We need a remote-controlled tracked firefighting robot with an electric water and foam monitor. Fire crews want it for tank farms and warehouses, where nobody should stand near the nozzle. Plan on 100 a year. I'd like parts and shop work to stay under about $15,000 each, because buyers compare us with a plain trailer monitor. It has to pass a 900 mm door with the monitor facing ahead, be no longer than 1.6 m, and stay under 1.25 m high wherever the nozzle points. Aim for 315 kg. Keep 60 mm clear under the belly so it gets over hoses and rubble.

On the water side: two size 75 Machino hoses (JIS B 9911), 60 L/s at 12 bar, water or ready-mixed foam, adjustable from a straight jet to a 90 degree fog cone. One hose must be able to feed it alone. Aim should cover 45 degrees each side and -30 to +70 degrees in elevation. If the power dies, the aim has to hold and someone must still be able to move it by hand. It should stand still on dry concrete at full flow anywhere in that range.

For driving: 48 V, so it suits our chargers, 3 kW of traction, 3 km/h, and up a 20 degree ramp towing two empty hoses. It'll be soaked, muddy and hot, and it'll be repaired in ordinary fire station workshops.

## Design

## The jet sets the loads

At 12 bar water leaves at √(2 × 1.2 MPa / 1000) = 49 m/s, so 60 kg/s pushes back with 2.9 kN. The groups add up to 96 hull + 42 tracks + 63 frames and wheels + 51 drives + 58 batteries + 6 electrics + 13 manifold + 32 monitor = 361 kg, or 3.5 kN. The jet is nearly as strong as the robot is heavy.

- **Sliding, level jet:** 2.9 / 3.5 needs a friction of 0.83.
- **Sliding at 30°:** the jet also presses down, so 2.5 / (3.5 + 1.45) needs 0.5.
- **Tipping, level jet:** 2.9 kN × 0.8 m = 2.3 kN m, against 3.5 kN × 0.525 m = 1.8 kN m with the weight at mid-track.
- **Tipping at 30°:** the part that presses down acts 0.48 m ahead of the tracks' rear end, so 2.5 × 0.8 - 1.45 × 0.48 = 1.3 kN m, which the weight holds.

At this mass no layout stops the sliding. A low jet line helps against tipping, and the pressure must follow the elevation.

## Layout choices

| Choice | Taken | Alternative | Why it loses |
|---|---|---|---|
| Tilt axis | Ahead of the pan axis, at 800 mm | On top of the riser, at 868 mm | Even on a manifold of only 150 mm the nozzle would reach about 1.29 m, over the limit, and the tipping lever grows by 8% |
| Track drives | Motors lengthwise on worm reducers | Motors in line with the sprockets | Two motors with brakes are 2 × 213 = 426 mm; the hull is 358 inside |
| Battery | Four lead-acid, 12 V 52 Ah | Lithium | Lighter, but dearer; the cost aim decides |
| Aiming | Worm and wheel | Spur gears with a brake | The brake must be released before anyone can aim by hand |

The hull is 364 wide, with a track each side at 588 centres. The batteries stand on the floor, ahead of the drives.

The manifold is 264 mm tall for the nozzle's sake. At 150 mm the nozzle, pointing ahead, would meet the lid 96 mm before its lower stop at -34°; at 264 mm it clears the lid by 18 mm. The price is a tipping lever longer by a sixth.

The jet needs more room than the nozzle. The lid's front edge lies 681 mm ahead of the tilt axis and 315 mm below it, so a jet 100 mm thick strikes it below about -21°. To pass at -30° the axis would have to stand at 0.94 m, and the nozzle would reach 1.36 m. So the board stops at -20° within 25° of straight ahead; further round, the jet passes beside the hull. A handwheel can still wind the jet onto the lid; a tilt stop for those 25° has yet to be designed.

## Getting up the ramp

A 1.5 kW motor gives 4.8 N m. Through 50:1 at about 69% that is 165 N m at each sprocket. Ten teeth of 84 mm pitch give 840 mm a turn, so 60 rpm is 3.0 km/h, and the pitch radius is 134 mm.

- **Available:** 2 × 165 / 0.134 = 2.5 kN.
- **Ramp:** 1.2 kN of weight, 0.33 of rolling drag at a tenth of the load and an assumed 0.5 for the hoses make 2.0 kN.
- **Turning on the spot:** at a friction of 0.5, 3.5 kN × 0.5 × 1.05 m / 4 = 0.46 kN m. Over 588 mm that is 0.78 kN a track, or 105 N m.

A spring-applied 8 N m brake on each motor's tail holds the robot when power goes: 8 × 50 = 400 N m at the sprocket, against 2.9 × 134 / 2 = 194 N m from the whole jet.

## Keeping the tracks on

Each side has four bottom rollers, one top roller and a front idler. The idler slides in a sprung fork. At the peak of 200 N m a track pulls 1.5 kN, so the idler can see 3.0 kN; the spring is fitted at 19 mm × 161 N/mm = 3.1 kN and allows 20 mm of recoil. That margin is within a spring's tolerance, so the nuts must be set by load.

That 3.1 kN also pulls on the sprocket, 112 mm out from the wall. With bearing centres at 11 and 63 mm, the outer 6007 carries 3.1 × 101 / 52 = 6.0 kN. The bearing housing locates the track frame. The frame's screw holes have clearance, so the two never fight.

## Turning a pipe under pressure

Both swivels use a hollow spindle in two four-point bearings. Pressure on the 85 mm seal pushes each spindle and its housing apart with 1.2 × 5,675 mm² = 6.8 kN; the bearings are rated for 36 kN of static thrust.

The nozzle's axis crosses both swivel axes, so the jet turns neither. The gearmotor's 6.9 N m × 48 × 45% = 149 N m works against seals, bearings and weight only; tilting 15 kg at about 0.2 m takes 30 N m. Its 100 rpm gives 12.5°/s.

The worm's lead angle is 4.5°, so it should hold at any friction above about 0.08. A handwheel on each worm moves the aim 90° in 12 turns.

At 70° the jet bends the pan spindle with 2.9 kN × 0.21 m = 0.6 kN m. Over the 60 mm between its bearings that puts 10 to 12 kN across each, on top of the thrust, so their combined load has to be checked against the maker's radial and thrust ratings, then tested. A slit collar clamps the spindle without play, and two cross pins clock and retain it.

## What the main pieces are made from

At 100 a year, dies don't pay back. Flat parts are cut from sheet, round parts are turned, and only the waterway and the idlers need patterns.

| Pieces | Material | Process and what it asks |
|---|---|---|
| Hull, lid, cheeks, guards | S235 | Laser, with the hull pan bent; 3 to 4 mm |
| Pads | S235 | Laser; bored or tapped after welding |
| Pedestal and cross tubes | S235 | Sawn hollow section |
| Manifold, bends, swivel housings | A356 | Sand cast; stock on machined faces |
| Spindles, nozzle, rollers | 6061-T6, anodised | Turned |
| Bearing housings | 6061-T6 | Turned and drilled |
| Output shafts, axles | C45 | Turned; keyways milled in the shafts |
| Idlers | Ductile iron | Cast, rims and bores turned |
| Sprockets | 450 HB wear steel | Laser |
| Worms | 42CrMo4 | Turned, hardened, ground |

The pipes are 106 outside and 92 inside, so 12 bar makes 1.2 × 92 / 14 = 8 MPa. The wall is set by casting, not by pressure.

We buy the tracks, motors, reducers, gearmotors, worm wheels, bearings, actuator, check valves, remotes and the electrics except the monitor's board.

## Wires that turn with the monitor

The pack feeds a 125 A fuse, main switch, contactor and two motor controllers. A converter supplies the monitor at 24 V through one four-core lead, looped for the pan and unplugged at the lid. A spiral lead crosses the tilt. Either stop button drops the contactor and the supply of the monitor's motors.

The board reads the pressure gauge and limits the elevation. The robot has no shut-off valve; the pump operator opens and shuts the water.

## Building and reaching things again

1. Weld and leak-test the hull, then drill and tap the frame pads.
2. Screw on the bearing housings, slide each reducer onto its shaft inside, and bolt through the wall.
3. Fit the track frames, sprockets, tracks and guards.
4. Fit the shelf, batteries, lid, pedestal and manifold.
5. Weld the waterway, bore the spindle seats, build the monitor, then clamp it on the manifold.

For service the pedestal comes off first, then the lid. The monitor comes away once its plug is pulled, its pinch screw slackened and its two pins driven out. Its handle stands 50 mm over the gauge; with 12.5 mm the gauge would have to be unscrewed for a two-handed lift.

## Check against the brief

| Target | Verdict |
|---|---|
| 900 mm door | Met: 785 over the guard screws, monitor ahead |
| Length 1.6 m | Met: about 1.45 from lifting eyes to panel window |
| Height 1.25 m | Met: 1.22 with the nozzle at its upper stop |
| 60 mm clearance | Met: 68 under the bilge plug |
| 315 kg | Missed: about 360; less would slide sooner, so will the buyer take it? |
| 60 L/s at 12 bar, jet to 90° fog | To be tested, once the waterway's pressure loss is worked out; the sleeve's flare is 45° a side |
| Two size 75 hoses, or one | Missed as drawn: a hose from the pump arrives with its male end, and the robot's spigots are male too, so the inlets must become female. On one hose, 60 L/s passes a check valve's 51 mm bore at 29 m/s, a velocity head of 4.3 bar; wider valves and the flow left must be worked out, and the valves tested |
| Water or foam | To be tested with foam |
| Aim 45° each side | Met; hard stops at 54° |
| -30 to +70° | Missed ahead: the board stops at -20° within 25° of straight ahead, or the jet would strike the lid, so will the buyer take it? Met further round: hard stops at -34° and 74°, and the nozzle clears the lid by 18 mm at the lower one |
| Holds and moves by hand without power | To be tested, with the jet shaking it |
| Stands still at full flow | Missed: only from 30° up and straight ahead, with a friction of 0.5; at 45° aside the jet also twists the hull with 2.5 × sin 45° × 0.265 = 0.47 kN m, and the friction for that is still to be found; at -30° it takes 2.5 / 0.5 + 1.45 = 6.5 kN, or 660 kg, so will the buyer take less flow below 30°? |
| 48 V, 3 kW, 3 km/h | Met: two 1.5 kW motors, 3.0 km/h; do the buyer's chargers suit lead-acid and a 10 A socket? |
| 20° ramp | Force is enough; grip to be tested |
| Soaked, muddy and hot | To be tested, at a heat the buyer has yet to name; the lid's vents are only IP45 and must give way to tighter ones |
| Repair in ordinary workshops | To be tested; drives, track frames and monitor unbolt |
| $15,000 | Not costed, which must come before release; lead-acid cells, sheet parts and sand castings serve it |

These are the trade-offs, and all four stay open:

- Below 30° the pump must stay at 9 bar at 20°, 7.5 at 10°, 6.5 level, 6 at -15° and 5 at -30°; the weight's moment is then at least 1.2 times the jet's. The board's interlock takes seconds and doesn't limit the handwheels, so it is a help and no safeguard. A throttle in the pipe to the tilt swivel, turned by the tilt itself, must hold the nozzle to this line with 12 bar at the inlets; its size and its loss when open have to be worked out, and it costs weight and money.
- A stone that drives an idler to full recoil loads the outer drive bearing with about 12 kN, above its static rating of roughly 10. A 6207, good for 15, must replace it, in a wider housing.
- Driving a swivel into its hard stop at full torque can bruise the stop ring's keyway. The limit switches should act first, but the ring must be of a harder steel than S235.
- The gauge sits upstream of the throttle's place. It must move past the throttle, or the board would read the pump's pressure and refuse to aim below 30°.

None of these changes is in the model that follows yet; they and the buyer's answers hold up its release. The throttle is tried at 12 bar while the nozzle is wound down, with the robot lashed to the ground.

design.py (build123d, millimetres) builds the pieces and their assembly, and ends with product, the parts list, where each made piece names the folder of its shop programs. Its other words: bodies: what moves as one, the first standing still; joins: how the copies of a body hold; joints: a tree, each at 0 in the pose drawn; stops: copies that meet at the end of a range; couples: gears, screws, belts and cables; rolls: how it runs on the floor; springs: their two ends; cables: drawn only; order: each copy with the way it comes from, and how far; show: about six seconds of the product at work; along: threaded on before the wire is fixed; yearly: how many are made in a year; spec: the ratings, loads, sizes and flows of such a product; drives: what moves each axis; tools: tool points with their payload. Part 1 of 4:

FILE: design.py
"""Tracked firefighting robot: a 48 V crawler with an electric water and foam monitor. The front is toward -y, its left side toward +x."""
import math
from functools import cache

from build123d import *


CUT = Mode.SUBTRACT
SIDES = (1, -1)  # left, right
X, Y, Z = Vector(1, 0, 0), Vector(0, 1, 0), Vector(0, 0, 1)
PITCH = {3: 0.5, 4: 0.7, 5: 0.8, 6: 1, 8: 1.25, 10: 1.5, 12: 1.75, 20: 2.5}  # metric coarse threads
CLEAR = {3: 3.4, 4: 4.5, 5: 5.5, 6: 6.6, 8: 9, 10: 11, 12: 13.5, 20: 21}  # their clearance holes
WASHER = {8: (8.4, 16, 1.6), 10: (10.5, 20, 2), 12: (13, 24, 2.5)}  # ISO 7089: bore, outside, thickness
NUT = {4: (7, 3.2), 5: (8, 4.7), 8: (13, 6.8), 12: (18, 10.8), 20: (30, 18)}  # ISO 4032: across flats, height
G3, G3_PITCH = 87.9, 2.309  # pipe thread G3
G14, G14_PITCH = 13.16, 1.337  # pipe thread G1/4
LEAD_IN = 0.5
TIGHT, GRIP = 0.012, 0.02  # a bearing's pressed ring: the journal over its bore (m5), or the seat under its outside (N7)
SLIP = 0.02  # its other ring slides: the seat over its outside (H7), or the axle under its bore (g6)

# ---- Hull
HULL_X, HULL_Y = 182, 696  # half width, half length
WALL, WALL_BEND = 3, 4
BELLY_Z, RIM_Z = 77, 479
LOWER_CHAMFER, UPPER_CHAMFER = 66, 60
INSIDE_X, FLOOR_Z = HULL_X - WALL, BELLY_Z + WALL
EYE_R, EYE_HOLE, EYE_RISE, EYE_FOOT, EYE_LAP, EYE_T = 25, 32, 27, 54, 30, 6
FRAME_T, FRAME_EAR, FRAME_BAR, HATCH_X, HATCH_Y = 12, 18, 44, 159, 613
FRAME_Y = HULL_Y - UPPER_CHAMFER - WALL * math.sqrt(0.5)  # the pan's ends bear on the frame; the vee between them is welded full and ground flush
GASKET_T, GASKET_STOP = 3, (13, 20, 2)  # the foam is squeezed by a third, down to a washer round each screw
LID_T, LID_Y, LID_CORNER = 4, HULL_Y - UPPER_CHAMFER, 8  # lid and gasket cover those two seams
LID_Z = RIM_Z + GASKET_STOP[2] + LID_T
LID_SCREW_X, LID_SCREW_Y, LID_SCREW_ROWS = 161, 614, 6
LID_SCREWS = [(s * LID_SCREW_X, LID_SCREW_Y * (2 * k / (LID_SCREW_ROWS - 1) - 1)) for s in SIDES for k in range(LID_SCREW_ROWS)] + [(0, s * LID_SCREW_Y) for s in SIDES]
BILGE_AT = (0, 330)
VENT_D, VENTS = 50, [(0, 105), (0, 245)]  # under the pedestal's plate; they let out heat and the batteries' gas
AERIAL_AT = (-318, 419)  # y, z on the left wall
PANEL_Z, PANEL_W, PANEL_H, PANEL_T = 352, 298, 124, 16
PANEL_SCREWS = [(a * 143, b * 40) for a in SIDES for b in SIDES]
PANEL_DEVICES = {"switch": (92, 22), "meter": (5, 40), "stop": (-92, 16), "socket": (-48, 20), "converter breaker": (52, 12), "charge breaker": (-120, 12)}  # x, thread
WINDOW_W, WINDOW_H, WINDOW_DEEP, WINDOW_HINGES = 276, 92, 24, (-100, 0, 100)
WINDOW_PIN = (52, 22)  # above the panel's middle, out from the wall

# ---- Pedestal
PEDESTAL_X, PEDESTAL_TUBES = 140, (-5, 355)
TUBE_W, TUBE_H, TUBE_WALL = 100, 60, 3
DECK_T, DECK_SCREW_X = 10, 120
DECK_Z = LID_Z + TUBE_H + DECK_T
DECK_SCREWS = [(s * DECK_SCREW_X, y) for y in PEDESTAL_TUBES for s in SIDES]
LEAD_AT, LEAD_SOCKET, LEAD_HOLE = (62, 128), 25, 36  # the monitor's socket in the lid, its thread, and the way for its plug through the plate

# ---- Tracks and running gear
TRACK_X, TRACK_W, LINK, LINKS, TEETH = 294, 176, 84, 35, 10
TRACK_IN, TRACK_BACK, TRACK_OUT = 126, 150, 174  # radii of the running face, the carcass and the lugs
LUG_GROOVES, LUG_GROOVE, TRACK_SEAM = (28, 37, 47, 56, 65), (2, 1), (2, 1.5)  # fine grooves run along the lugs' tops, and the mould's seam between the two rows: width, depth or height
TRACK_PHASE = 8  # degrees by which the lugs are turned on
AXLE_Y, AXLE_Z = (LINKS - TEETH) * LINK / 4, TRACK_OUT
TREAD_W, TREAD_GAP, TREAD_EDGE = 56, 20, 1  # between the guide horns each wheel has two treads, on the unbroken rubber beside the sprocket's pockets
ROLLER_D, ROLLER_HUB, ROLLER_WAIST, ROLLER_STEP = 100, TREAD_W, 52, 214
IDLER_HUB, HUB_D, IDLER_RIM, IDLER_RELIEF = 38, 60, 240, 2
ROLLERS = [(k * ROLLER_STEP, AXLE_Z - TRACK_IN + ROLLER_D / 2) for k in (-1.5, -0.5, 0.5, 1.5)] + [(0, AXLE_Z + TRACK_IN - ROLLER_D / 2)]
WHEEL_BEARING = (20, 47, 14)  # 6204
SPACER_L, CHEEK_T = 12, 4
CHEEK_GAP, FORK_GAP = ROLLER_HUB + 2 * SPACER_L, IDLER_HUB + 2 * SPACER_L
BEAM_H, BEAM_Y = 40, (-76, 280)
WEB_T, WEB_H, WEB_Z = 6, 50, 109
CROSS_W, CROSS_Z, PAD_T = 60, 120, 10
CROSS_HOLE, CROSS_CORNER = CROSS_W + 1, 4.8  # passes any tube to EN 10219; the tube is welded against its top edge
PAD_SCREWS = [(s * 42, z) for s in SIDES for z in (6, -24)]  # low, so that they pass under the recoil spring
PAD_FLOAT, PAD_ACCESS = 13, 22  # their holes in the inner and the outer cheek: the bearing housing alone locates a track frame
CHEEK_X = TRACK_X - CHEEK_GAP / 2 - CHEEK_T  # hull side of the inner cheek
FORK_T, FORK_H, FORK_REACH, YOKE_T = 8, 44, 152, 10
RECOIL, SLOT_W, ROD_L = 20, 20, 290
RAIL_W, RAIL_T, RAIL_L, RAIL_START, RAIL_PLAY = 8, 8, 200, -15, 0.3  # the fork's legs slide between them, and they stiffen the cheeks' noses as far as the tie
TIE_Y, TIE_Z = -350, 216  # a third web lies flat over the fork and ties the two noses together; the recoil spring's rod passes under it
SPRING_WIRE, SPRING_D, SPRING_COILS, SPRING_FREE, SPRING_L = 12, 74, 5.5, 151, 132  # 161 N/mm, 3.1 kN as fitted, against 3.0 kN from the drive's peak pull
GUIDE_FLANGE, GUIDE_D, ABUTMENT_H = 6, 68, 70
YOKE_Y = -AXLE_Y + FORK_REACH
SPRING_Y = -284  # both setting nuts stand clear of the rollers
ABUTMENT_Y = SPRING_Y + SPRING_L
GUARD_X, GUARD_T, GUARD_L, GUARD_H, GUARD_Z = TRACK_X + TRACK_W / 2 + 3, 3, 1270, 200, 177  # the track passes behind it when the idler recoils
GUARD_SCREWS = [(s * 122, z) for s in SIDES for z in (128, 256)]
CHEVRON_TIPS, CHEVRON_W, CHEVRON_BACK, CHEVRON_H = (250, 464), 35, 76, 63
STANDOFF_L = GUARD_X - TRACK_X - CHEEK_GAP / 2 - CHEEK_T

# ---- Track drives
SPROCKET_T, SPROCKET_TIP, SPROCKET_PCD, HUB_BOSS, HUB_FLANGE_T = 12, 140, 82, 55, 14
DRIVE_PAD_T, REDUCER_W, REDUCER_PCD, REDUCER_OFFSET, REDUCER_NECK, REDUCER_RATIO = 8, 112, 115, 75, 112, 50  # worm reducer, size 075
REDUCER_SPIGOT = (95, 3)
REDUCER_X = INSIDE_X - DRIVE_PAD_T - REDUCER_W / 2
MOTOR_SQUARE, MOTOR_L, MOTOR_PCD, MOTOR_FLANGE, BRAKE_PCD, BRAKE_L = 112, 170, 130, 12, 90, 43
DRIVE_BEARING = (35, 62, 14)  # 6007
CARRIER_FLANGE, CARRIER_D, CARRIER_L, CARRIER_PILOT, CARRIER_RING, CARRIER_RIM = 12, 80, 82, 70, 133, 144
BOLT_SEAL = (8.7, 14, 1)
DRIVE_SEATS = (4, 56)  # the bearings, out from the wall
SHAFT_START, HUB_START, HUB_L, HUB_BORE, HUB_PLATE_T = -105, 86, 50, 30, 8  # out from the wall
HUB_FLANGE = TRACK_X - SPROCKET_T / 2 - HULL_X - HUB_START  # the sprocket's seat on the hub
KEYS = {"reducer": (35, 10, 8, 5, 50, -68), "hub": (30, 8, 7, 4, 40, HUB_START + 24)}  # DIN 6885: shaft, width, height, depth, length, middle

# ---- Batteries and electrics
BATTERY, BATTERY_PLAY, LINER_W, LINER_T = (138, 228, 210), 0.3, 5, 8  # the foam liner takes up 2 on each case
BATTERY_ROWS, BATTERY_ROD_Y, TRAY_T, CLAMP_T = (-392, -40), 129, 10, 6
POLE_X, POLE_Y = 25, 90
SHELF_Z, SHELF_T, SHELF_X, SHELF_Y = 335, 4, 140, (130, 590)
SHELF_SCREWS = [(s * 128, y) for s in SIDES for y in (170, 560)]
LUG_T, LUG_L = 6, 62
MODULES = {"Motor controller": ((100, 150, 50), [(62, 235), (-62, 235)]), "Converter": ((75, 90, 35), [(-70, 395)]), "Contactor": ((62, 62, 66), [(70, 395)]),
           "Fuse holder": ((40, 80, 32), [(70, 515)]), "Drive receiver": ((70, 80, 32), [(-70, 520)]), "Monitor plug": ((48, 40, 24), [(3, 395)]),
           "Control converter": ((40, 60, 25), [(5, 520)])}  # size, places on the shelf
BREAKER = (19, 48, 42)  # its body behind the rear wall
EAR, EAR_T = 7, 3  # a module's screws stand so far beyond its ends

# ---- Monitor
RISE = 114  # the tall manifold lifts the whole monitor by this over the heights given below, so that the nozzle clears the lid by 18 at its lower stop
PAN_Y, PAN_Z = 265, 706  # the pan swivel's mouth
TILT_X, TILT_Y, TILT_Z = 74, 45, 686  # the tilt swivel's mouth; the nozzle's axis meets the pan axis
BEARING, ELEVATION = -4, 46
TILT_MIDDLE, SWING = 20, 54  # each swivel has hard stops so far to both sides of its middle; its limit switches open 4 degrees sooner
WORM_SLOPE = 10  # the tilt worm rises toward its handwheel
PIPE_D, PIPE_BORE = 106, 92
RISER_R, SEAM_X, SEAM_D, SEAM_W = 62, 100, 114, 10
LOOP_LOWER_R = 56
SWIVEL_D, SWIVEL_L, RETAINER_L, SWIVEL_PCD = 156, 100, 18, 141
WORM_Y, WORM_Z, BARREL_D, BARREL_L, BARREL_PCD = 76, 48, 58, 70, 49
SWIVEL_BEARING, SWIVEL_SEATS = (90, 116, 13), (4, 64)  # four-point contact
WORM_BEARING, WORM_SEAT = (17, 40, 12), 54  # 6203
GEAR_ROOM, GEAR_ROOM_TOP, LEAK_ROOM = 128, 62, 4
PRELOAD_SPRING, PRELOAD_WAVES = (104, 115.5, 0.8), 6  # it lies in the leak room: 600 N at 4 high, 6.6 free, so that 0.5 more or less in the stack makes 115 N
SEAL_LAND, SEAL_GROOVE = 85, (3.6, 2.5)  # the spindle's ends; width and depth for a cord of 3
WORM_SEAL = (17, 30, 7)
MODULE, WHEEL_TEETH, HELIX, BACKLASH, WHEEL_W, WHEEL_OD = 2.5, 48, 4.5, 0.25, 18, 127
TOOTH_PHASE = 3.5  # degrees from the wheel's keyway to a tooth
STOP_Z, STOP_T, STOP_RADII, STOP_DOG = 30, 10, (53.5, 61), (8.5, 6.25)  # the stop ring, and the point of its screw
WHEEL_KEY = (90, 8, 7, 4, 36, 44)  # DIN 6885, as in KEYS
WHEEL_PD = MODULE * WHEEL_TEETH / math.cos(math.radians(HELIX))
WORM_LEAD = math.pi * WHEEL_PD / WHEEL_TEETH
WORM_TIP, WORM_ROOT, WORM_THREAD, WORM_ROOT_W = 36.4, 25.4, 24, 1.7
WORM_NOSE, WORM_TAIL, STUB_D, PIN_AT, JOURNAL_END = 90, 134, 12, 126, 78  # along the worm, from its middle
WORM_KEY, WORM_SLOT = 4, 22
PAN_SOCKET, TILT_SOCKET, SOCKET_END = 52, 32, 10  # depth of each spindle's socket, and of the narrow end that seals
SPINDLE_END, SPINDLE_BORE, SWIVEL_RING = 95, 72, 88
# Each socket is a slit collar that a pinch screw draws shut on its spindle: M12 at 50 N m for the jet's 600 N m on the pan swivel, M8 at 20 N m for its 180 N m on the tilt swivel
CLAMP_SLIT, CLAMP_ROOT = 2, 27  # the jaws are cut free beyond this far from the axis
PAN_PINCH, TILT_PINCH = (12, 40, 20, (16, 60, -28.5)), (8, 30, 14, (13, 57, -10.5))  # thread, length, width of the notch for the head, its seat in the spindle's frame
COLLAR_PIN, COLLAR_PIN_L, COLLAR_PIN_X, COLLAR_PIN_Z = 10, 80, 46, -12  # two pins pass through grooves in the spindle's sides; they clock it and keep it in
SWITCH_R, LUG_Z, GREASE_R = 92, 30, 86
SWITCH_FACE = COLLAR_PIN_Z + 7.5  # the limit bolt's head comes to rest 2 under the face
MOUNT_L, MOUNT_FLANGE, GEARBOX, GEARBOX_L, GEARBOX_PCD = 25, 9, 80, 58, 94
SLEEVE_L, TILT_SHAFT_L = 35, 250
PAN_WHEEL, TILT_WHEEL, WHEEL_PIN = 150, 195, 14
TOP_Z = PAN_Z + SWIVEL_L + RISER_R
LOOP_SPAN = math.hypot(PAN_Y - TILT_Y, TOP_Z - TILT_Z)
LOOP_SLOPE = math.degrees(math.atan2(TOP_Z - TILT_Z, PAN_Y - TILT_Y))
GAUGE_SPOT, GAUGE_LEAN, DRAIN_X, DRAIN_REACH = Vector(80, 46, 36), 13, 100, 78  # on the loop
FOOT_T, FOOT = 16, [(22, -140), (112, -84), (128, -18), (78, 64), (28, 80)]  # the left half of the manifold's flange
STUDS = [(100, -28), (-100, -28), (0, -108)]
BODY_D, COLLAR_D, COLLAR_Z, CHAMBER_D = 138, 150, 95 + RISE, 118
MANIFOLD_H = PAN_Z + RISE - 1 - DECK_Z
BRANCH_Z, BRANCH_ANGLE, BRANCH_L, BRANCH_D, BRANCH_BORE, BRANCH_FILLET = 55, 19, 300, 92, 78, 6
RIB_ANGLE, RIB_T, RIB_REACH, GUSSET_ANGLE, GUSSET_REACH = 34, 8, 116, 22, 92
SUMP_AT, SUMP_D, SUMP_Z = 210, 28, 6  # the drain's boss under the right branch
NIPPLE_RING, NIPPLE_L, NIPPLE_BORE = 26, 50, 72
UNION_GAP, SEAT_RING, INSERT_D, CHECK_T, SPIDER_T = 2, 2.5, 76, 8, 30
UNION_DEEP = NIPPLE_L - NIPPLE_RING - UNION_GAP + SEAT_RING
COUPLING_L, COUPLING_BORE, COUPLING_THREAD, COUPLING_PITCH, COUPLING_STUB = 45, 64, 72, 1.5, 12
SPIGOT_L, SPIGOT_NECK, SPIGOT_HEAD, HEAD_AT, RELEASE_L = 61, 75, 82, 42, 26  # Machino coupling, JIS B 9911 size 75
FLAP_PIN = (29.5, -3.5)
OUTLET_R, OUTLET_D, OUTLET_L, OUTLET_COLLAR = 55, 100, 72, 136
OUTLET_FACE = TILT_X - 1
NOZZLE_START = OUTLET_L + NIPPLE_RING + UNION_GAP
NOZZLE_L, NOZZLE_RING, NOZZLE_BARREL, NOZZLE_BORE, NOZZLE_ORING = 270, 138, 99.8, 68, 240
SLEEVE_START, NOZZLE_SLEEVE_L, SLEEVE_TRAVEL = 225, 195, 30  # fully back, the sleeve's straight bore ends level with the body's lip
STEM_D, STEM_L, BAFFLE_L, BAFFLE_CONE, BAFFLE_SINK = 20, 197, 27, 21, 11
STEM_PILOT, STEM_PILOT_L = 15, 6  # at both ends, in bored seats of the spider and the baffle
ACTUATOR_ANGLE, ACTUATOR_PINS, ACTUATOR_POST, ACTUATOR_EYE = 150, (118, 290), 16, 14
HANDLE_AT, HANDLE_D, HANDLE_L, POST_T = (PAN_Y + 34, 1050), 35, 255, 10  # 50 over the gauge, for a gloved hand
BOX_X, BOX_Z, BOX_W, BOX_H, BOX_DEEP, BOX_LID, BOX_WALL = 95, 960, 240, 120, 66, 12, 4
PLATE_Y, PLATE_T, PLATE_LEG = PAN_Y - 58, 4, 88
STEADY_T, STEADY_W, STEADY_BOLTS = 8, 26, 38  # the tilt shaft's bearing
THICK_WASHER = (5.3, 15, 2)  # DIN 7349
BOX_SCREWS = [(a * (BOX_W / 2 - 9), b * (BOX_H / 2 - 9)) for a in SIDES for b in SIDES]
GLAND_X, GLAND_Z = (-86, -60, -34), (17, 46)
BOX_GLANDS = [(x, z) for z in GLAND_Z for x in GLAND_X]
BOX_FITTINGS = {"aerial": (38, 34, 8), "stop": (4, 34, 16), "switch": (-30, 34, 16)}  # up, out, thread on the box's left side
BOARD_AT, BOARD_W, BOARD_H, BOARD_T, BOARD_POST = (-32, 6), 140, 96, 1.6, 10
BOARD_HOLES = [(x, s * (BOARD_H / 2 - 5)) for x in (BOARD_W / 2 - 5, 13, 5 - BOARD_W / 2) for s in SIDES]
BOARD_TERMINALS = {**{name: (x - BOARD_AT[0], y) for y, row in ((-41, ("supply", "pan", "tilt")), (41, ("pattern", "pan limits", "tilt limits"))) for x, name in zip(GLAND_X, row)},
                   "switch": (63, -24), "stop": (63, -4), "receiver": (36, 41), "pan encoder": (26, -41), "tilt encoder": (46, -41), "gauge": (-58, 28)}
RADIO_AT, RADIO = (70, 0), (50, 70, 18)
REMOTE, REMOTES = (190, 86, 50), [(75, -455, 0), (75, -553, 0)]  # beyond the nozzle's reach


# ---- Features that many pieces share
def way(angle, z=0):
    return Vector(math.cos(math.radians(angle)), math.sin(math.radians(angle)), z)


def circle_of(pcd, count, start=0):
    return [(way(start + 360 * k / count).X * pcd / 2, way(start + 360 * k / count).Y * pcd / 2) for k in range(count)]


def toward(point, direction):
    return Plane(origin=Vector(point), z_dir=Vector(direction)).location


def profile(*points):
    """Half section of a round piece from (diameter, z) or (diameter, z, chamfer)."""
    corners, out = [Vector(p[0] / 2, 0, p[1]) for p in points], []
    for k, (p, c) in enumerate(zip(points, corners)):
        out += [c + (n - c).normalized() * p[2] for n in (corners[k - 1], corners[(k + 1) % len(corners)])] if len(p) > 2 else [c]
    return Face(Wire.make_polygon(out))


def bar(d, start, end, mode=Mode.ADD):
    start, end = Vector(start), Vector(end)
    add(Solid.make_cylinder(d / 2, (end - start).length, Plane(origin=start, z_dir=end - start)), mode=mode)


def disc(d, z0, z1, mode=Mode.ADD):
    bar(d, (0, 0, z0), (0, 0, z1), mode)


def block(x0, x1, y0, y1, z0, z1, mode=Mode.ADD):
    add(Solid.make_box(abs(x1 - x0), abs(y1 - y0), abs(z1 - z0), Plane(origin=(min(x0, x1), min(y0, y1), min(z0, z1)))), mode=mode)


def slab(w, h, r, z0, z1, mode=Mode.ADD):
    with BuildSketch(Plane.XY.offset(z0)) as outline:
        RectangleRounded(w, h, r)
    extrude(outline.sketch, amount=z1 - z0, mode=mode)


def hexagon(flats, z0, z1, mode=Mode.ADD):
    with BuildSketch(Plane.XY.offset(z0)) as outline:
        RegularPolygon(flats / 2, 6, major_radius=False)
    extrude(outline.sketch, amount=z1 - z0, mode=mode)


def drilled(at, along, d, depth):
    return {"at": list(Vector(at)), "along": list(Vector(along)), "d": d, "depth": depth}


def tapped(at, along, d, depth, pitch=None):
    """A thread that is depth long, in a hole drilled three pitches deeper."""
    pitch = pitch or PITCH[d]
    return {**drilled(at, along, round(d - pitch, 1), depth + 3 * pitch), "tap": d, "tap_depth": depth, "pitch": pitch}


def through(points, z, d, thickness):
    """Threads right through a plate whose top is at z."""
    return [tapped((x, y, z), -Z, d, thickness + 2 * PITCH[d]) for x, y in points]


def drill(holes):
    tools = []
    for h in holes:
        d, depth = h["d"], h["depth"]
        mouth = [(h["tap"], 0), (h["tap"], h["tap_depth"]), (d, h["tap_depth"])] if "tap" in h else [(d, 0)]
        tools.append(Solid.revolve(profile((0, 0), *mouth, (d, depth), (0, depth + 0.3 * d)), 360, Axis.Z).moved(toward(h["at"], h["along"])))
    add(tools, mode=CUT)


def pierce(points, d, z0, z1):
    add([Solid.make_cylinder(d / 2, z1 - z0, Plane(origin=(x, y, z0))) for x, y in points], mode=CUT)


def threads(holes):
    return [{"male": False, "d": h["tap"], "pitch": h["pitch"], "from": h["at"], "to": list(Vector(h["at"]) + Vector(h["along"]) * h["tap_depth"])} for h in holes if "tap" in h]


def thread(male, d, pitch, z0, z1):
    return {"male": male, "d": d, "pitch": pitch, "from": [0, 0, z0], "to": [0, 0, z1]}


def pipe(path, d):
    """A round section led along a path."""
    return Solid.sweep(Face(Wire.make_circle(d / 2, Plane(origin=path @ 0, z_dir=path % 0))), path)


# ---- Hull
PAN_LINE = [(HULL_Y - UPPER_CHAMFER, RIM_Z), (HULL_Y, RIM_Z - UPPER_CHAMFER), (HULL_Y, BELLY_Z + LOWER_CHAMFER), (HULL_Y - LOWER_CHAMFER, BELLY_Z)]  # the rear half, outside
PAN_HOLES = [tapped((*BILGE_AT, BELLY_Z), Z, 10, WALL + 2, 1)]
PANEL_OPENINGS = [(x, 0, d + 0.4) for x, d in PANEL_DEVICES.values()] + [(x, z, CLEAR[4]) for x, z in PANEL_SCREWS]


def hull_outline(inset):
    """The side view, moved inward by inset, with the radii of the bends."""
    slant, corner = inset * math.sqrt(0.5), inset * math.tan(math.radians(22.5))
    (a, top), (b, high), (_, low), (c, floor) = PAN_LINE
    rear = [(a - slant, top - slant), (b - inset, high - corner), (b - inset, low + corner), (c - corner, floor + inset)]
    with BuildLine() as line:
        FilletPolyline(*rear, *[(-y, z) for y, z in rear[::-1]], radius=WALL_BEND + WALL - inset)
    return line.wire()


def make_hull_pan():
    outside, inside = hull_outline(0), hull_outline(WALL)
    with BuildPart() as pan:
        with BuildSketch(Plane.YZ):
            with BuildLine():
                add([outside, inside])
                Line(outside @ 0, inside @ 0)
                Line(outside @ 1, inside @ 1)
            make_face()
        extrude(amount=INSIDE_X, both=True)
        for x, z, d in PANEL_OPENINGS:
            bar(d, (x, HULL_Y - WALL, PANEL_Z + z), (x, HULL_Y, PANEL_Z + z), CUT)
        drill(PAN_HOLES)
    return pan.part


def make_side_plate(aerial=False):
    outside = hull_outline(0)
    with BuildPart() as plate:
        with BuildSketch():
            with BuildLine():
                add(outside)
                Line(outside @ 0, outside @ 1)
            make_face()
            with Locations(*[(s * ROLLER_STEP, CROSS_Z - (CROSS_HOLE - CROSS_W) / 2) for s in SIDES]):
                RectangleRounded(CROSS_HOLE, CROSS_HOLE, CROSS_CORNER, mode=CUT)
            with Locations((AXLE_Y, AXLE_Z)):
                Circle(CARRIER_PILOT / 2 + 0.5, mode=CUT)
                with Locations(*circle_of(REDUCER_PCD, 6, 30)):
                    Circle(CLEAR[8] / 2, mode=CUT)
                with Locations(*circle_of(REDUCER_PCD, 2)):
                    Circle(CLEAR[6] / 2, mode=CUT)
            if aerial:
                with Locations(AERIAL_AT):
                    Circle(6.2, mode=CUT)
        extrude(amount=WALL)
    return plate.part


def make_left_side_plate():
    return make_side_plate(aerial=True)


def make_right_side_plate():
    return make_side_plate()


def make_lifting_eye():
    with BuildPart() as eye:
        with BuildSketch():
            Polygon((-EYE_FOOT / 2, -EYE_LAP), (EYE_FOOT / 2, -EYE_LAP), (EYE_R, EYE_RISE), (-EYE_R, EYE_RISE), align=None)
            fillet(vertices().group_by(Axis.Y)[0], 6)
            with Locations((0, EYE_RISE)):
                Circle(EYE_R)
                Circle(EYE_HOLE / 2, mode=CUT)
        extrude(amount=EYE_T)
    return eye.part


LID_FRAME_HOLES = through(LID_SCREWS + DECK_SCREWS, FRAME_T, 12, FRAME_T)


def hatches():
    """The openings under the lid: they leave an ear at each screw and a bar under each pedestal tube."""
    with BuildSketch() as openings:
        Rectangle(2 * HATCH_X, 2 * HATCH_Y)
        with Locations(*LID_SCREWS):
            Circle(FRAME_EAR, mode=CUT)
        with Locations(*[(0, y) for y in PEDESTAL_TUBES]):
            Rectangle(2 * HATCH_X, FRAME_BAR, mode=CUT)
        fillet(vertices(), 3)
    return openings.sketch


def make_lid_frame():
    with BuildPart() as frame:
        with BuildSketch():
            Rectangle(2 * INSIDE_X, 2 * FRAME_Y)
            add(hatches(), mode=CUT)
        extrude(amount=FRAME_T)
        drill(LID_FRAME_HOLES)
    return frame.part


def make_lid_gasket():  # closed-cell EPDM
    with BuildPart() as gasket:
        with BuildSketch():
            RectangleRounded(2 * HULL_X - 2, 2 * LID_Y - 2, LID_CORNER)
            add(hatches(), mode=CUT)
            with Locations(*LID_SCREWS, *DECK_SCREWS):
                Circle(GASKET_STOP[1] / 2 + 0.5, mode=CUT)
        extrude(amount=GASKET_T)
    return gasket.part


def make_lid():
    with BuildPart() as lid:
        with BuildSketch():
            RectangleRounded(2 * HULL_X, 2 * LID_Y, LID_CORNER)
            with Locations(*LID_SCREWS, *DECK_SCREWS):
                Circle(CLEAR[12] / 2, mode=CUT)
            with Locations(*VENTS):
                Circle(VENT_D / 2 + 0.2, mode=CUT)
            with Locations(LEAD_AT):
                Circle(LEAD_SOCKET / 2 + 0.2, mode=CUT)
        extrude(amount=LID_T)
    return lid.part


def box_tube(w, h, length):
    """Rectangular hollow section along x."""
    with BuildSketch(Plane.YZ) as section:
        RectangleRounded(w, h, 2 * TUBE_WALL)
        RectangleRounded(w - 2 * TUBE_WALL, h - 2 * TUBE_WALL, TUBE_WALL, mode=CUT)
    extrude(section.sketch, amount=length / 2, both=True)


PEDESTAL_TUBE_HOLES = [drilled((s * DECK_SCREW_X, 0, TUBE_H / 2), -Z, CLEAR[12], TUBE_H + 2) for s in SIDES]


def make_pedestal_tube():
    with BuildPart() as tube:
        box_tube(TUBE_W, TUBE_H, 2 * PEDESTAL_X)
        drill(PEDESTAL_TUBE_HOLES)
    return tube.part


CRUSH_D, CRUSH_L = 20, TUBE_H - 2 * TUBE_WALL - 0.2


def make_crush_sleeve():  # takes a pedestal screw's pull inside the tube
    with BuildPart() as sleeve:
        disc(CRUSH_D, 0, CRUSH_L)
        disc(CRUSH_D - 2 * TUBE_WALL, 0, CRUSH_L, CUT)
    return sleeve.part


DECK_HOLES = through([(x, PAN_Y + y) for x, y in STUDS], DECK_T, 12, DECK_T)


def make_pedestal_plate():
    front, rear = PEDESTAL_TUBES
    with BuildPart() as deck:
        with BuildSketch():
            with Locations((0, (front + rear) / 2)):
                RectangleRounded(2 * PEDESTAL_X, rear - front + TUBE_W, 4)
            with Locations(*DECK_SCREWS):
                Circle(CLEAR[12] / 2, mode=CUT)
            with Locations(LEAD_AT):
                Circle(LEAD_HOLE / 2, mode=CUT)
        extrude(amount=DECK_T)
        drill(DECK_HOLES)
    return deck.part


def make_cross_tube():
    with BuildPart() as tube:
        box_tube(CROSS_W, CROSS_W, 2 * (CHEEK_X - PAD_T))
    return tube.part


FRAME_PAD_HOLES = through(PAD_SCREWS, PAD_T, 10, PAD_T)


def make_frame_pad():  # drilled and tapped after welding, in a jig that is plugged into the drive pad's bore
    with BuildPart() as pad:
        with BuildSketch():
            RectangleRounded(116, 80, 8)
            Circle(6, mode=CUT)  # vents the tube
        extrude(amount=PAD_T)
        drill(FRAME_PAD_HOLES)
    return pad.part


DRIVE_PAD_HOLES = through(circle_of(REDUCER_PCD, 2), DRIVE_PAD_T, 6, DRIVE_PAD_T)
DRIVE_PAD_BORES = [(CARRIER_PILOT + 0.05, DRIVE_PAD_T), (REDUCER_SPIGOT[0] + 0.05, REDUCER_SPIGOT[1] + 0.5)]  # diameter, depth from the inner face


def drive_pad_blank():
    with BuildPart() as pad:
        with BuildSketch():
            Circle(CARRIER_RIM / 2 + 3)
            Circle(CARRIER_PILOT / 2 - 2, mode=CUT)
            with Locations(*circle_of(REDUCER_PCD, 6, 30)):
                Circle(CLEAR[8] / 2, mode=CUT)
        extrude(amount=DRIVE_PAD_T)
    return pad.part


def make_drive_pad():  # doubles the wall, and centres the bearing housing and the reducer on each other
    (pilot, _), (spigot, deep) = DRIVE_PAD_BORES
    with BuildPart() as pad:
        add(drive_pad_blank())
        revolve(profile((0, 0), (pilot, 0), (pilot, DRIVE_PAD_T - deep), (spigot, DRIVE_PAD_T - deep), (spigot, DRIVE_PAD_T - LEAD_IN), (spigot + 2 * LEAD_IN, DRIVE_PAD_T), (0, DRIVE_PAD_T)), Axis.Z, mode=CUT)
        drill(DRIVE_PAD_HOLES)
    return pad.part


BATTERY_RODS = [(0, s * BATTERY_ROD_Y) for s in SIDES]
TRAY_HOLES = through(BATTERY_RODS, TRAY_T, 8, TRAY_T)


POCKET = (2 * (BATTERY[0] + LINER_W) + BATTERY_PLAY, BATTERY[1] + 2 * LINER_W, 6 + LINER_W)


def make_battery_liner():  # closed-cell EPDM
    with BuildPart() as liner:
        with BuildSketch():
            RectangleRounded(*POCKET)
            RectangleRounded(POCKET[0] - 2 * LINER_W - 1, POCKET[1] - 2 * LINER_W - 1, 5.5, mode=CUT)
        extrude(amount=LINER_T)
    return liner.part


def make_battery_frame():
    with BuildPart() as frame:
        with BuildSketch():
            RectangleRounded(POCKET[0] + 20, POCKET[1] + 20, POCKET[2] + 10)
            with Locations(*BATTERY_RODS):
                Circle(13)
            RectangleRounded(*POCKET, mode=CUT)
        extrude(amount=TRAY_T)
        drill(TRAY_HOLES)
    return frame.part


def make_battery_clamp():
    with BuildPart() as clamp:
        with BuildSketch():
            SlotCenterToCenter(2 * BATTERY_ROD_Y, 36, rotation=90)
            with Locations(*BATTERY_RODS):
                Circle(CLEAR[8] / 2, mode=CUT)
        extrude(amount=CLAMP_T)
    return clamp.part


LUG_HOLES = through([(INSIDE_X - SHELF_SCREWS[0][0], 0)], LUG_T, 6, LUG_T)


def make_shelf_lug():
    with BuildPart() as lug:
        with BuildSketch():
            Polygon((0, -22), (LUG_L, -12), (LUG_L, 12), (0, 22), align=None)
            fillet(vertices().group_by(Axis.X)[-1], 6)
        extrude(amount=LUG_T)
        drill(LUG_HOLES)
    return lug.part


MODULE_SCREWS = [(x, y + s * (size[1] / 2 + EAR)) for size, places in MODULES.values() for x, y in places for s in SIDES]
SHELF_HOLES = through(MODULE_SCREWS, SHELF_T, 4, SHELF_T)


def make_shelf():
    with BuildPart() as shelf:
        with BuildSketch():
            with Locations((0, sum(SHELF_Y) / 2)):
                RectangleRounded(2 * SHELF_X, SHELF_Y[1] - SHELF_Y[0], 8)
            with Locations(*SHELF_SCREWS):
                Circle(CLEAR[6] / 2, mode=CUT)
        extrude(amount=SHELF_T)
        drill(SHELF_HOLES)
    return shelf.part


# ---- Running gear
def make_cheek(outer):
    nose, tail, low = -AXLE_Y - 30, ROLLERS[3][0] + 34, ROLLERS[0][1] - 24
    top, hump = AXLE_Z + 32, ROLLERS[4][1] + 24
    lip, ear = top + 2, TIE_Z + 2 * WEB_T  # lands for the welds over the upper rail and the tie
    # The inner cheek reaches back round the bearing housing, so that the frame takes the track's pull; the outer one is deeper over its spanner windows.
    rear = [] if outer else [(AXLE_Y + y, AXLE_Z + z) for y, z in ((22, -58), (58, -24), (58, 24), (24, 58), (-40, 58))]
    brow = [(-330, hump - 12), (-420, lip)] if outer else [(-200, top), (TIE_Y + 50, top), (TIE_Y + 34, ear), (TIE_Y - 34, ear), (TIE_Y - 50, lip)]
    with BuildPart() as cheek:
        with BuildSketch():
            Polygon((nose, AXLE_Z - 34), (-tail - 70, AXLE_Z - 44), (-tail, low), (tail, low), *rear, (tail, top), (200, top), (140, hump), (-140, hump), *brow, (nose, lip), align=None)
            fillet(vertices(), 12)
            with Locations((-AXLE_Y + RECOIL - 40, AXLE_Z)):
                SlotCenterToCenter(80, SLOT_W, mode=CUT)  # clears the heads of the idler's screws
            with Locations(*ROLLERS):
                Circle(CLEAR[10] / 2 - 0.3, mode=CUT)
            with Locations(*[(s * ROLLER_STEP + y, CROSS_Z + z) for s in SIDES for y, z in PAD_SCREWS]):
                Circle((PAD_ACCESS if outer else PAD_FLOAT) / 2, mode=CUT)  # the outer cheek lets washer, screw and key through
            with Locations((0, CROSS_Z - 3)):
                SlotOverall(130, 50, mode=CUT)  # mud falls out here
            with Locations(*[(s * 62, hump - 42) for s in SIDES]):
                Circle(22, mode=CUT)
            if outer:
                with Locations((SPRING_Y - 12, AXLE_Z + 16), (ABUTMENT_Y + YOKE_T + 18, AXLE_Z + 16)):
                    RectangleRounded(30, 90, 8, mode=CUT)
            else:
                with Locations((AXLE_Y, AXLE_Z)):
                    Circle(CARRIER_D / 2 + 0.15, mode=CUT)
        extrude(amount=CHEEK_T)
    return cheek.part


def make_inner_cheek():
    return make_cheek(outer=False)


def make_outer_cheek():
    return make_cheek(outer=True)


def make_frame_tube():
    with BuildPart() as tube:
        box_tube(CHEEK_GAP, BEAM_H, BEAM_Y[1] - BEAM_Y[0])
    return tube.part


def make_frame_web():  # carries the outer cheek across to a pad, or ties the noses
    with BuildPart() as web:
        with BuildSketch():
            Rectangle(CHEEK_GAP, WEB_H)
        extrude(amount=WEB_T)
    return web.part


def rod_plate(width, height, hole):
    with BuildPart() as plate:
        with BuildSketch():
            Rectangle(width, height)
            Circle(hole / 2, mode=CUT)
        extrude(amount=YOKE_T)
    return plate.part


def make_abutment():
    return rod_plate(CHEEK_GAP, ABUTMENT_H, CLEAR[20] + 1)


def make_fork_yoke():
    return rod_plate(FORK_GAP, FORK_H, 20.4)


def make_slide_rail():
    with BuildPart() as rail:
        Box(RAIL_L, RAIL_W, RAIL_T)
    return rail.part


def make_spring_guide():  # seats and centres the spring; its end meets the abutment at full recoil
    d, end = SPRING_D - 2 * SPRING_WIRE - 2, SPRING_L - RECOIL
    with BuildPart() as guide:
        revolve(profile((CLEAR[20], -GUIDE_FLANGE), (GUIDE_D, -GUIDE_FLANGE, LEAD_IN), (GUIDE_D, 0, LEAD_IN), (d, 0), (d, end, 1), (CLEAR[20], end)), Axis.Z)
    return guide.part


def make_fork_leg():
    with BuildPart() as leg:
        with BuildSketch():
            Rectangle(FORK_REACH + YOKE_T, FORK_H, align=(Align.MIN, Align.CENTER))
            Circle(FORK_H / 2)
            Circle(CLEAR[10] / 2 - 0.3, mode=CUT)
        extrude(amount=FORK_T)
    return leg.part


def make_recoil_spring():
    with BuildPart() as spring:
        disc(SPRING_D, 0, SPRING_L)
        disc(SPRING_D - 2 * SPRING_WIRE, 0, SPRING_L, CUT)
    return spring.part


def wheel_bore(hub):
    """Two bearing seats with a shoulder between them, from the +z end to the -z end."""
    d, b, h = WHEEL_BEARING[1] - GRIP, WHEEL_BEARING[2], hub / 2
    return [(d, h, LEAD_IN), (d, h - b), (d - 6, h - b), (d - 6, b - h), (d, b - h), (d, -h, LEAD_IN)]


def treads(d, waist):
    """A wheel's two treads and the groove between them, from the -z end to the +z end."""
    t, g = TREAD_W / 2, TREAD_GAP / 2
    return [(d, -t, TREAD_EDGE), (d, -g, TREAD_EDGE), (waist, -g), (waist, g), (d, g, TREAD_EDGE), (d, t, TREAD_EDGE)]


def make_roller():  # each tread stands over a bearing
    with BuildPart() as roller:
        revolve(profile(*treads(ROLLER_D, ROLLER_WAIST), *wheel_bore(ROLLER_HUB)), Axis.Z)
    return roller.part


def idler_body(stock=0.0):
    """The idler without its bore; stock is left on rim and hub for turning."""
    h, t, d, web = IDLER_HUB / 2 + stock, TREAD_W / 2, 2 * (TRACK_IN + stock), 4
    rim = [(IDLER_RIM + 0.2, -t - stock), (d - 1.2, -t - stock), (d, 0), (d - 1.2, t + stock), (IDLER_RIM + 0.2, t + stock)] if stock else treads(d, d - 2 * IDLER_RELIEF)
    dish = [(IDLER_RIM, t), (IDLER_RIM - 4, web + 4), (IDLER_RIM - 12, web), (HUB_D + 18, web), (HUB_D + 10, web + 4), (HUB_D + 6, h), (0, h)]
    with BuildPart() as body:
        revolve(profile(*[(x, -z) for x, z in dish[::-1]], *rim, *dish), Axis.Z)
        window = Solid.revolve(profile((0, -web - 1), (53, -web - 1), (52, 0), (53, web + 1), (0, web + 1)), 360, Axis.Z)
        with PolarLocations(74, 6):
            add(window, mode=CUT)
    return body.part


def make_idler():
    with BuildPart() as idler:
        add(idler_body())
        revolve(profile((0, IDLER_HUB / 2), *[p[:2] for p in wheel_bore(IDLER_HUB)], (0, -IDLER_HUB / 2)), Axis.Z, mode=CUT)
        chamfer([e for e in edges().filter_by(GeomType.CIRCLE) if abs(e.radius - WHEEL_BEARING[1] / 2) < GRIP and abs(e.arc_center.Z) > IDLER_HUB / 2 - 0.01], LEAD_IN)
    return idler.part


def axle_holes(length):
    return [tapped((0, 0, s * length / 2), -s * Z, 10, 20) for s in SIDES]


def axle_blank(length, hub):
    d, _, b = WHEEL_BEARING
    h, c = length / 2, hub / 2 - b
    with BuildPart() as axle:
        revolve(profile((0, -h), (d - SLIP, -h, 1), (d - SLIP, -c), (d + 4.5, -c), (d + 4.5, c), (d - SLIP, c), (d - SLIP, h, 1), (0, h)), Axis.Z)
    return axle.part


def make_roller_axle():
    with BuildPart() as axle:
        add(axle_blank(CHEEK_GAP, ROLLER_HUB))
        drill(axle_holes(CHEEK_GAP))
    return axle.part


def make_idler_axle():
    with BuildPart() as axle:
        add(axle_blank(FORK_GAP, IDLER_HUB))
        drill(axle_holes(FORK_GAP))
    return axle.part


def make_axle_spacer():
    bore = WHEEL_BEARING[0] + 0.25
    with BuildPart() as spacer:
        revolve(profile((bore, 0), (27, 0, LEAD_IN), (27, SPACER_L, LEAD_IN), (bore, SPACER_L)), Axis.Z)
    return spacer.part


STANDOFF_HOLES = [tapped((0, 0, STANDOFF_L), -Z, 8, 16)]


def make_guard_standoff():
    with BuildPart() as standoff:
        revolve(profile((0, 0), (19, 0, LEAD_IN), (19, STANDOFF_L, LEAD_IN), (0, STANDOFF_L)), Axis.Z)
        drill(STANDOFF_HOLES)
    return standoff.part


def make_guard():
    with BuildPart() as guard:
        with BuildSketch():
            SlotOverall(GUARD_L, GUARD_H)
            for s in SIDES:
                for tip in CHEVRON_TIPS:
                    back = tip - CHEVRON_BACK
                    corners = [(tip, 0), (back, CHEVRON_H), (back - CHEVRON_W, CHEVRON_H), (tip - CHEVRON_W, 0), (back - CHEVRON_W, -CHEVRON_H), (back, -CHEVRON_H)]
                    Polygon(*[(s * x, s * y) for x, y in corners], align=None, mode=CUT)
            for radius, count, start, (a, b) in ((57, 8, 22.5, (13, 10)), (31, 4, 0, (10, 18))):  # the rosette's diamonds
                with PolarLocations(radius, count, start):
                    Polygon((a, 0), (0, b), (-a, 0), (0, -b), align=None, mode=CUT)
            with Locations(*[(y, z - GUARD_Z) for y, z in GUARD_SCREWS]):
                Circle(CLEAR[8] / 2, mode=CUT)
        extrude(amount=GUARD_T)
    return guard.part


def make_sprocket():
    root = TRACK_IN - 0.1
    with BuildPart() as sprocket:
        with BuildSketch():
            Circle(root)
            with PolarLocations(0, TEETH):
                Polygon((root - 6, -22), (SPROCKET_TIP - 0.6, -12), (SPROCKET_TIP - 0.6, 12), (root - 6, 22), align=None)
            fillet(vertices(), 5)
            Circle(HUB_BOSS / 2 + 0.2, mode=CUT)
            with PolarLocations(87, 5):
                Circle(26, mode=CUT)
        extrude(amount=SPROCKET_T)
        drill(SPROCKET_HOLES)
    return sprocket.part


SPROCKET_HOLES = [drilled((x, y, SPROCKET_T), -Z, CLEAR[10], SPROCKET_T + 2) for x, y in circle_of(SPROCKET_PCD, 5, 36)]
HUB_HOLES = through(circle_of(SPROCKET_PCD, 5, 36), HUB_FLANGE, 10, HUB_FLANGE_T)
HUB_KEYWAY = HUB_BORE / 2 + 3.3  # DIN 6885


def hub_blank():
    back = HUB_FLANGE - HUB_FLANGE_T
    with BuildPart() as hub:
        revolve(profile((HUB_BORE, 0, LEAD_IN), (HUB_BOSS, 0, 1), (HUB_BOSS, back), (108, back, 1), (108, HUB_FLANGE, 1), (HUB_BOSS, HUB_FLANGE), (HUB_BOSS, HUB_L, 1), (HUB_BORE, HUB_L, LEAD_IN)), Axis.Z)
    return hub.part


def make_sprocket_hub():
    with BuildPart() as hub:
        add(hub_blank())
        block(0, HUB_KEYWAY, -KEYS["hub"][1] / 2, KEYS["hub"][1] / 2, 0, HUB_L, CUT)
        drill(HUB_HOLES)
    return hub.part


def make_hub_plate():
    with BuildPart() as plate:
        with BuildSketch():
            Circle(22)
            Circle(CLEAR[12] / 2, mode=CUT)
        extrude(amount=HUB_PLATE_T)
    return plate.part


SHAFT_END = HUB_START + HUB_L - 1
SHAFT_HOLES = [tapped((0, 0, SHAFT_END), -Z, 12, 24)]


def output_shaft_blank():
    d, _, b = DRIVE_BEARING
    a, c = DRIVE_SEATS[0] + b, DRIVE_SEATS[1]
    with BuildPart() as shaft:
        revolve(profile((0, SHAFT_START), (d - 0.04, SHAFT_START, 1), (d - 0.04, 0), (d + TIGHT, 0.5), (d + TIGHT, a), (d + 7, a, LEAD_IN), (d + 7, c, LEAD_IN), (d + TIGHT, c), (d + TIGHT, HUB_START, 1),
                        (HUB_BORE - 0.04, HUB_START), (HUB_BORE - 0.04, SHAFT_END, 1), (0, SHAFT_END)), Axis.Z)
    return shaft.part


def keyway(key):
    d, _, _, depth, _, middle = key
    return Plane(origin=(d / 2 - depth, 0, middle), x_dir=Z, z_dir=X)


def cut_keyway(key):
    _, w, _, depth, length, _ = key
    with BuildSketch(keyway(key)) as slot:
        SlotOverall(length, w)
    extrude(slot.sketch, amount=depth + 1, mode=CUT)


def make_output_shaft():
    with BuildPart() as shaft:
        add(output_shaft_blank())
        for key in KEYS.values():
            cut_keyway(key)
        drill(SHAFT_HOLES)
    return shaft.part


HOLDING_SCREWS = circle_of(REDUCER_PCD, 2, 90)  # they hold the housing while the reducer is slid onto its shaft
CARRIER_HOLES = [drilled((x, y, CARRIER_FLANGE), -Z, CLEAR[d], CARRIER_FLANGE + 2) for d, spots in ((8, circle_of(REDUCER_PCD, 6)), (6, HOLDING_SCREWS)) for x, y in spots]
CLIP_Z, CLIP_GROOVE = DRIVE_SEATS[1] + DRIVE_BEARING[2], 65
RING_GROOVE = (4, 2.3)  # width and depth for a cord of 3, which runs outside the screws

def bearing_housing_blank():
    d = DRIVE_BEARING[1] + SLIP
    with BuildPart() as housing:
        revolve(profile((d - 7, -7), (CARRIER_PILOT, -7, LEAD_IN), (CARRIER_PILOT, 0), (CARRIER_RIM, 0, LEAD_IN), (CARRIER_RIM, CARRIER_FLANGE, 1), (CARRIER_D, CARRIER_FLANGE, 3), (CARRIER_D, CARRIER_L, 1),
                        (d, CARRIER_L, 1), (d, CLIP_Z + 2.15), (CLIP_GROOVE, CLIP_Z + 2.15), (CLIP_GROOVE, CLIP_Z), (d, CLIP_Z), (d, DRIVE_SEATS[0]), (d - 7, DRIVE_SEATS[0])), Axis.Z)  # groove for DIN 472 62
    return housing.part


def make_bearing_housing():
    w, deep = RING_GROOVE
    with BuildPart() as housing:
        add(bearing_housing_blank())
        revolve(profile((CARRIER_RING - w, 0), (CARRIER_RING + w, 0), (CARRIER_RING + w, deep), (CARRIER_RING - w, deep)), Axis.Z, mode=CUT)
        drill(CARRIER_HOLES)
    return housing.part


# ---- Monitor: the waterway
def collar_holes(radius):
    """The holes of the two pins and of the limit bolt, in the spindle's frame; they are drilled from both sides before the socket is bored."""
    half = math.sqrt((radius + 1) ** 2 - (COLLAR_PIN_X - COLLAR_PIN / 2) ** 2)
    return [*[drilled((s * COLLAR_PIN_X, e * half, COLLAR_PIN_Z), -e * Y, COLLAR_PIN, half + 2) for s in SIDES for e in SIDES], tapped((0, -radius - 1, COLLAR_PIN_Z), Y, 6, radius + 1 - 56)]


def moved_holes(holes, place):
    turn = Location((0, 0, 0), place.orientation)
    return [{**h, "at": list((place * Pos(*h["at"])).position), "along": list((turn * Pos(*h["along"])).position)} for h in holes]


MANIFOLD_MOUTH = Pos(0, 0, MANIFOLD_H + 1)  # the spindle's frame
MANIFOLD_HOLES = moved_holes(collar_holes(COLLAR_D / 2), MANIFOLD_MOUTH)
STUD_HOLES = [drilled((x, y, FOOT_T), -Z, CLEAR[12], FOOT_T + 2) for x, y in STUDS]
BRANCHES = [way(90 - s * BRANCH_ANGLE) for s in SIDES]
SUMP = BRANCHES[1] * SUMP_AT + Z * SUMP_Z
SUMP_HOLES = [{**tapped(SUMP, Z, G14, 15, G14_PITCH), "depth": 22}]
SOCKET_D, SOCKET_SEAL = SWIVEL_BEARING[0], SEAL_LAND + 0.05


@cache
def manifold_outside(stock=0.0):
    with BuildPart() as body:
        disc(BODY_D, 1, MANIFOLD_H - 1)
        for branch in BRANCHES:
            bar(BRANCH_D, Z * BRANCH_Z, Z * BRANCH_Z + branch * BRANCH_L)
        fillet([e for e in edges() if e.geom_type not in (GeomType.LINE, GeomType.CIRCLE)], BRANCH_FILLET)
        with BuildSketch(Plane.XY.offset(FOOT_T)):
            Polygon(*FOOT, *[(-x, y) for x, y in FOOT[::-1]], align=None)
            fillet(vertices(), 14)
        extrude(amount=-FOOT_T - stock, taper=2)
        revolve(profile((0, FOOT_T), (BODY_D + 8, FOOT_T), (BODY_D - 2, FOOT_T + 5), (0, FOOT_T + 5)), Axis.Z)
        revolve(profile((0, COLLAR_Z - 5), (BODY_D - 2, COLLAR_Z - 5), (COLLAR_D + 2, COLLAR_Z), (COLLAR_D - 0.4, MANIFOLD_H + stock), (0, MANIFOLD_H + stock)), Axis.Z)
        for s in SIDES:
            with BuildSketch(Plane(origin=(0, 0, 0), x_dir=way(-90 + s * RIB_ANGLE), z_dir=way(-180 + s * RIB_ANGLE))):
                Polygon((60, FOOT_T - 2), (RIB_REACH, FOOT_T - 2), (RIB_REACH, FOOT_T + 4), (BODY_D / 2 + 3, COLLAR_Z - 8), (60, COLLAR_Z - 8), align=None)
            extrude(amount=RIB_T / 2, both=True)
            with BuildSketch(Plane(origin=(0, 0, 0), x_dir=way(90 - s * (90 - GUSSET_ANGLE)), z_dir=way(-s * (90 - GUSSET_ANGLE)))):
                Polygon((60, FOOT_T - 2), (GUSSET_REACH, FOOT_T - 2), (GUSSET_REACH, FOOT_T + 3), (60, FOOT_T + 28), align=None)
            extrude(amount=RIB_T / 2, both=True)
        with Locations(SUMP):
            Cone(SUMP_D / 2, SUMP_D / 2 + 3, 12, align=(Align.CENTER, Align.CENTER, Align.MIN))
    return body.part


@cache
def manifold_room(prints=0.0):
    with BuildPart() as room:
        floor, neck = BRANCH_Z - BRANCH_BORE / 2 + 1, MANIFOLD_H - PAN_SOCKET - 3  # it drains into the branches
        revolve(profile((0, floor), (CHAMBER_D + 4, floor, 8), (CHAMBER_D + 4, neck - 9), (SPINDLE_BORE + 2, neck),
                        (SPINDLE_BORE + 2, MANIFOLD_H + 1 + prints), (0, MANIFOLD_H + 1 + prints)), Axis.Z)
        for branch in BRANCHES:
            bar(BRANCH_BORE, Z * BRANCH_Z, Z * BRANCH_Z + branch * (BRANCH_L + 1 + prints))
    return room.part


def socket_ring(deep):
    """Where the O-ring lies in a socket of that depth."""
    return SOCKET_END / 2 - 1 - deep


def pinch_holes(pinch):
    """Clearance in the jaw under the head, and the thread in the other."""
    d, length, _, (x, y, z) = pinch
    return [drilled((x, y, z), -X, CLEAR[d], x), tapped((-CLAMP_SLIT / 2, y, z), -X, d, length - x + 1.5 * PITCH[d])]


def socket_room(deep, pinch):
    """What a collar loses to its socket, from the swivel's mouth; the O-ring seals in the narrow end, and so passes clear of the slits and the pins' holes."""
    step, far, (_, _, sink, (x, y, z)) = SOCKET_END - 1 - deep, COLLAR_D / 2 + 5, pinch
    with BuildPart() as room:
        revolve(profile((0, 0), (SOCKET_D + 4, 0), (SOCKET_D, -2), (SOCKET_D, step), (SOCKET_SEAL, step, 1), (SOCKET_SEAL, -1 - deep), (0, -1 - deep)), Axis.Z)
        block(-far, far, CLAMP_ROOT, far, step + 1, step + 1 + CLAMP_SLIT)
        block(-CLAMP_SLIT / 2, CLAMP_SLIT / 2, CLAMP_ROOT, far, step + 1, 0)
        bar(sink, (x, y, z), (far, y, z))
        block(x, far, y, far, z - sink / 2, z + sink / 2)
    return room.part


def make_manifold():
    with BuildPart() as manifold:
        add(manifold_outside())
        add(manifold_room(), mode=CUT)
        add(socket_room(PAN_SOCKET, PAN_PINCH).moved(MANIFOLD_MOUTH), mode=CUT)
        drill(STUD_HOLES + MANIFOLD_HOLES + SUMP_HOLES)
        for hole in moved_holes(pinch_holes(PAN_PINCH), MANIFOLD_MOUTH):
            drill([hole])
    return manifold.part


SWITCH_SPOTS = [tuple(way(-90 + s * SWING) * SWITCH_R)[:2] for s in SIDES]
RETAINER_SCREWS = circle_of(SWIVEL_PCD, 6, 0)
BARREL_SCREWS = circle_of(BARREL_PCD, 4, 45)
MOUTH_HOLES = [tapped((x, y, RETAINER_L), Z, 6, 16) for x, y in RETAINER_SCREWS]
BARREL_HOLES = [tapped((s * BARREL_L, WORM_Y + y, WORM_Z + z), -s * X, 4, 12) for s in SIDES for y, z in BARREL_SCREWS]
SWITCH_HOLES = [tapped((x, y, LUG_Z), Z, 8, WORM_Z - LUG_Z + 2, 1) for x, y in SWITCH_SPOTS]
GREASE_HOLES = [{**tapped((0, -GREASE_R, WORM_Z), Y, 10, 8, 1), "depth": GREASE_R - GEAR_ROOM / 2 + 1}]
BEARING_TOP = SWIVEL_SEATS[1] + SWIVEL_BEARING[2]
STOP_HOLES = [tapped((0, -SWIVEL_D / 2 - 1, STOP_Z), Y, 12, (SWIVEL_D - GEAR_ROOM) / 2 + 8)]
WEEP_HOLES = [drilled((0, -SWIVEL_D / 2, BEARING_TOP + LEAK_ROOM / 2), Y, 3, 23)]  # what passes the O-ring leaves here, ahead of the bearing


@cache
def swivel_outside(stock=0.0):
    """The swivel housing as cast, parted through the worm's axis."""
    with BuildPart() as body:
        revolve(profile((0, RETAINER_L - stock), (SWIVEL_D - 1, RETAINER_L - stock), (SWIVEL_D + 1, WORM_Z), (SWIVEL_D - 1, 78), (SWIVEL_D - 9, 86), (PIPE_D + 8, 93), (PIPE_D, SWIVEL_L), (0, SWIVEL_L)), Axis.Z)
        bar(BARREL_D, (-BARREL_L - stock, WORM_Y, WORM_Z), (BARREL_L + stock, WORM_Y, WORM_Z))
        bar(22, (0, -60, WORM_Z), (0, -GREASE_R, WORM_Z))
        for x, y in SWITCH_SPOTS:
            with BuildSketch(Plane(origin=(x, y, WORM_Z), x_dir=(x, y, 0), z_dir=Z)):
                with Locations((-12, 0)):
                    SlotCenterToCenter(24, 21)
            extrude(amount=LUG_Z - WORM_Z, taper=2)
    return body.part


BARREL_BORE = WORM_BEARING[1] + SLIP
# The mouth's bearing locates the spindle and takes the water's thrust; the far one's outer ring slides in its seat against the preload spring
SWIVEL_BORES = [(GEAR_ROOM, GEAR_ROOM_TOP), (SWIVEL_BEARING[1] + SLIP, BEARING_TOP + LEAK_ROOM), (SEAL_LAND + 0.2, SWIVEL_L)]  # diameter, to z


def ring_groove(d, z, sign):
    """The corners of an O-ring's groove in a face of diameter d, from below; sign is 1 in a bore and -1 on a shaft."""
    w, floor = SEAL_GROOVE[0], SEAL_LAND + 2 * sign * SEAL_GROOVE[1]
    return [(d, z - w / 2), (floor, z - w / 2), (floor, z + w / 2), (d, z + w / 2)]


def make_swivel_housing():
    (room, a), (seat, b), (seal, end) = SWIVEL_BORES
    with BuildPart() as housing:
        add(swivel_outside())
        revolve(profile((0, RETAINER_L), (room + 1, RETAINER_L), (room, RETAINER_L + LEAD_IN), (room, a), (seat, a, LEAD_IN), (seat, b), (seal, b, LEAD_IN),
                        *ring_groove(seal, SWIVEL_RING, 1), (seal, end), (0, end)), Axis.Z, mode=CUT)
        ends = [[(0, s * BARREL_L), (BARREL_BORE + 2 * LEAD_IN, s * BARREL_L), (BARREL_BORE, s * (BARREL_L - LEAD_IN))] for s in SIDES]
        revolve(profile(*ends[0], *ends[1][::-1]).moved(toward((0, WORM_Y, WORM_Z), X)), Axis((0, WORM_Y, WORM_Z), X), mode=CUT)
        drill(MOUTH_HOLES + BARREL_HOLES + SWITCH_HOLES + GREASE_HOLES + STOP_HOLES + WEEP_HOLES)
    return housing.part


def riser_path(past=0.0):
    with BuildLine() as path:
        if past:
            Line((0, -past), (0, 0))
        RadiusArc((0, 0), (RISER_R, RISER_R), RISER_R)
        Line((RISER_R, RISER_R), (SEAM_X + past, RISER_R))
    return path.wire()


def seam_bead(place):
    """The bead round a bend's end, where it is welded to a swivel housing."""
    add(Solid.revolve(profile((0, 0), (PIPE_D - 2, 0), (PIPE_D + 5, 2.5), (PIPE_D + 5, 5), (PIPE_D - 4, 8), (0, 8)), 360, Axis.Z).moved(place))


def riser_outside():
    with BuildPart() as body:
        add(pipe(riser_path(), PIPE_D))
        seam_bead(toward((0, 0, 0), Y))
        revolve(profile((0, 0), (PIPE_D - 2, 0), (SEAM_D, 5), (SEAM_D, SEAM_W + 3), (PIPE_D, SEAM_W + 5), (0, SEAM_W + 5)).moved(toward((SEAM_X - SEAM_W - 5, RISER_R, 0), X)), Axis((0, RISER_R, 0), X))
    return body.part


def make_riser():
    with BuildPart() as riser:
        add(riser_outside())
        add(pipe(riser_path(1), PIPE_BORE), mode=CUT)
    return riser.part


LOOP_END = TILT_X + SWIVEL_L - SEAM_X
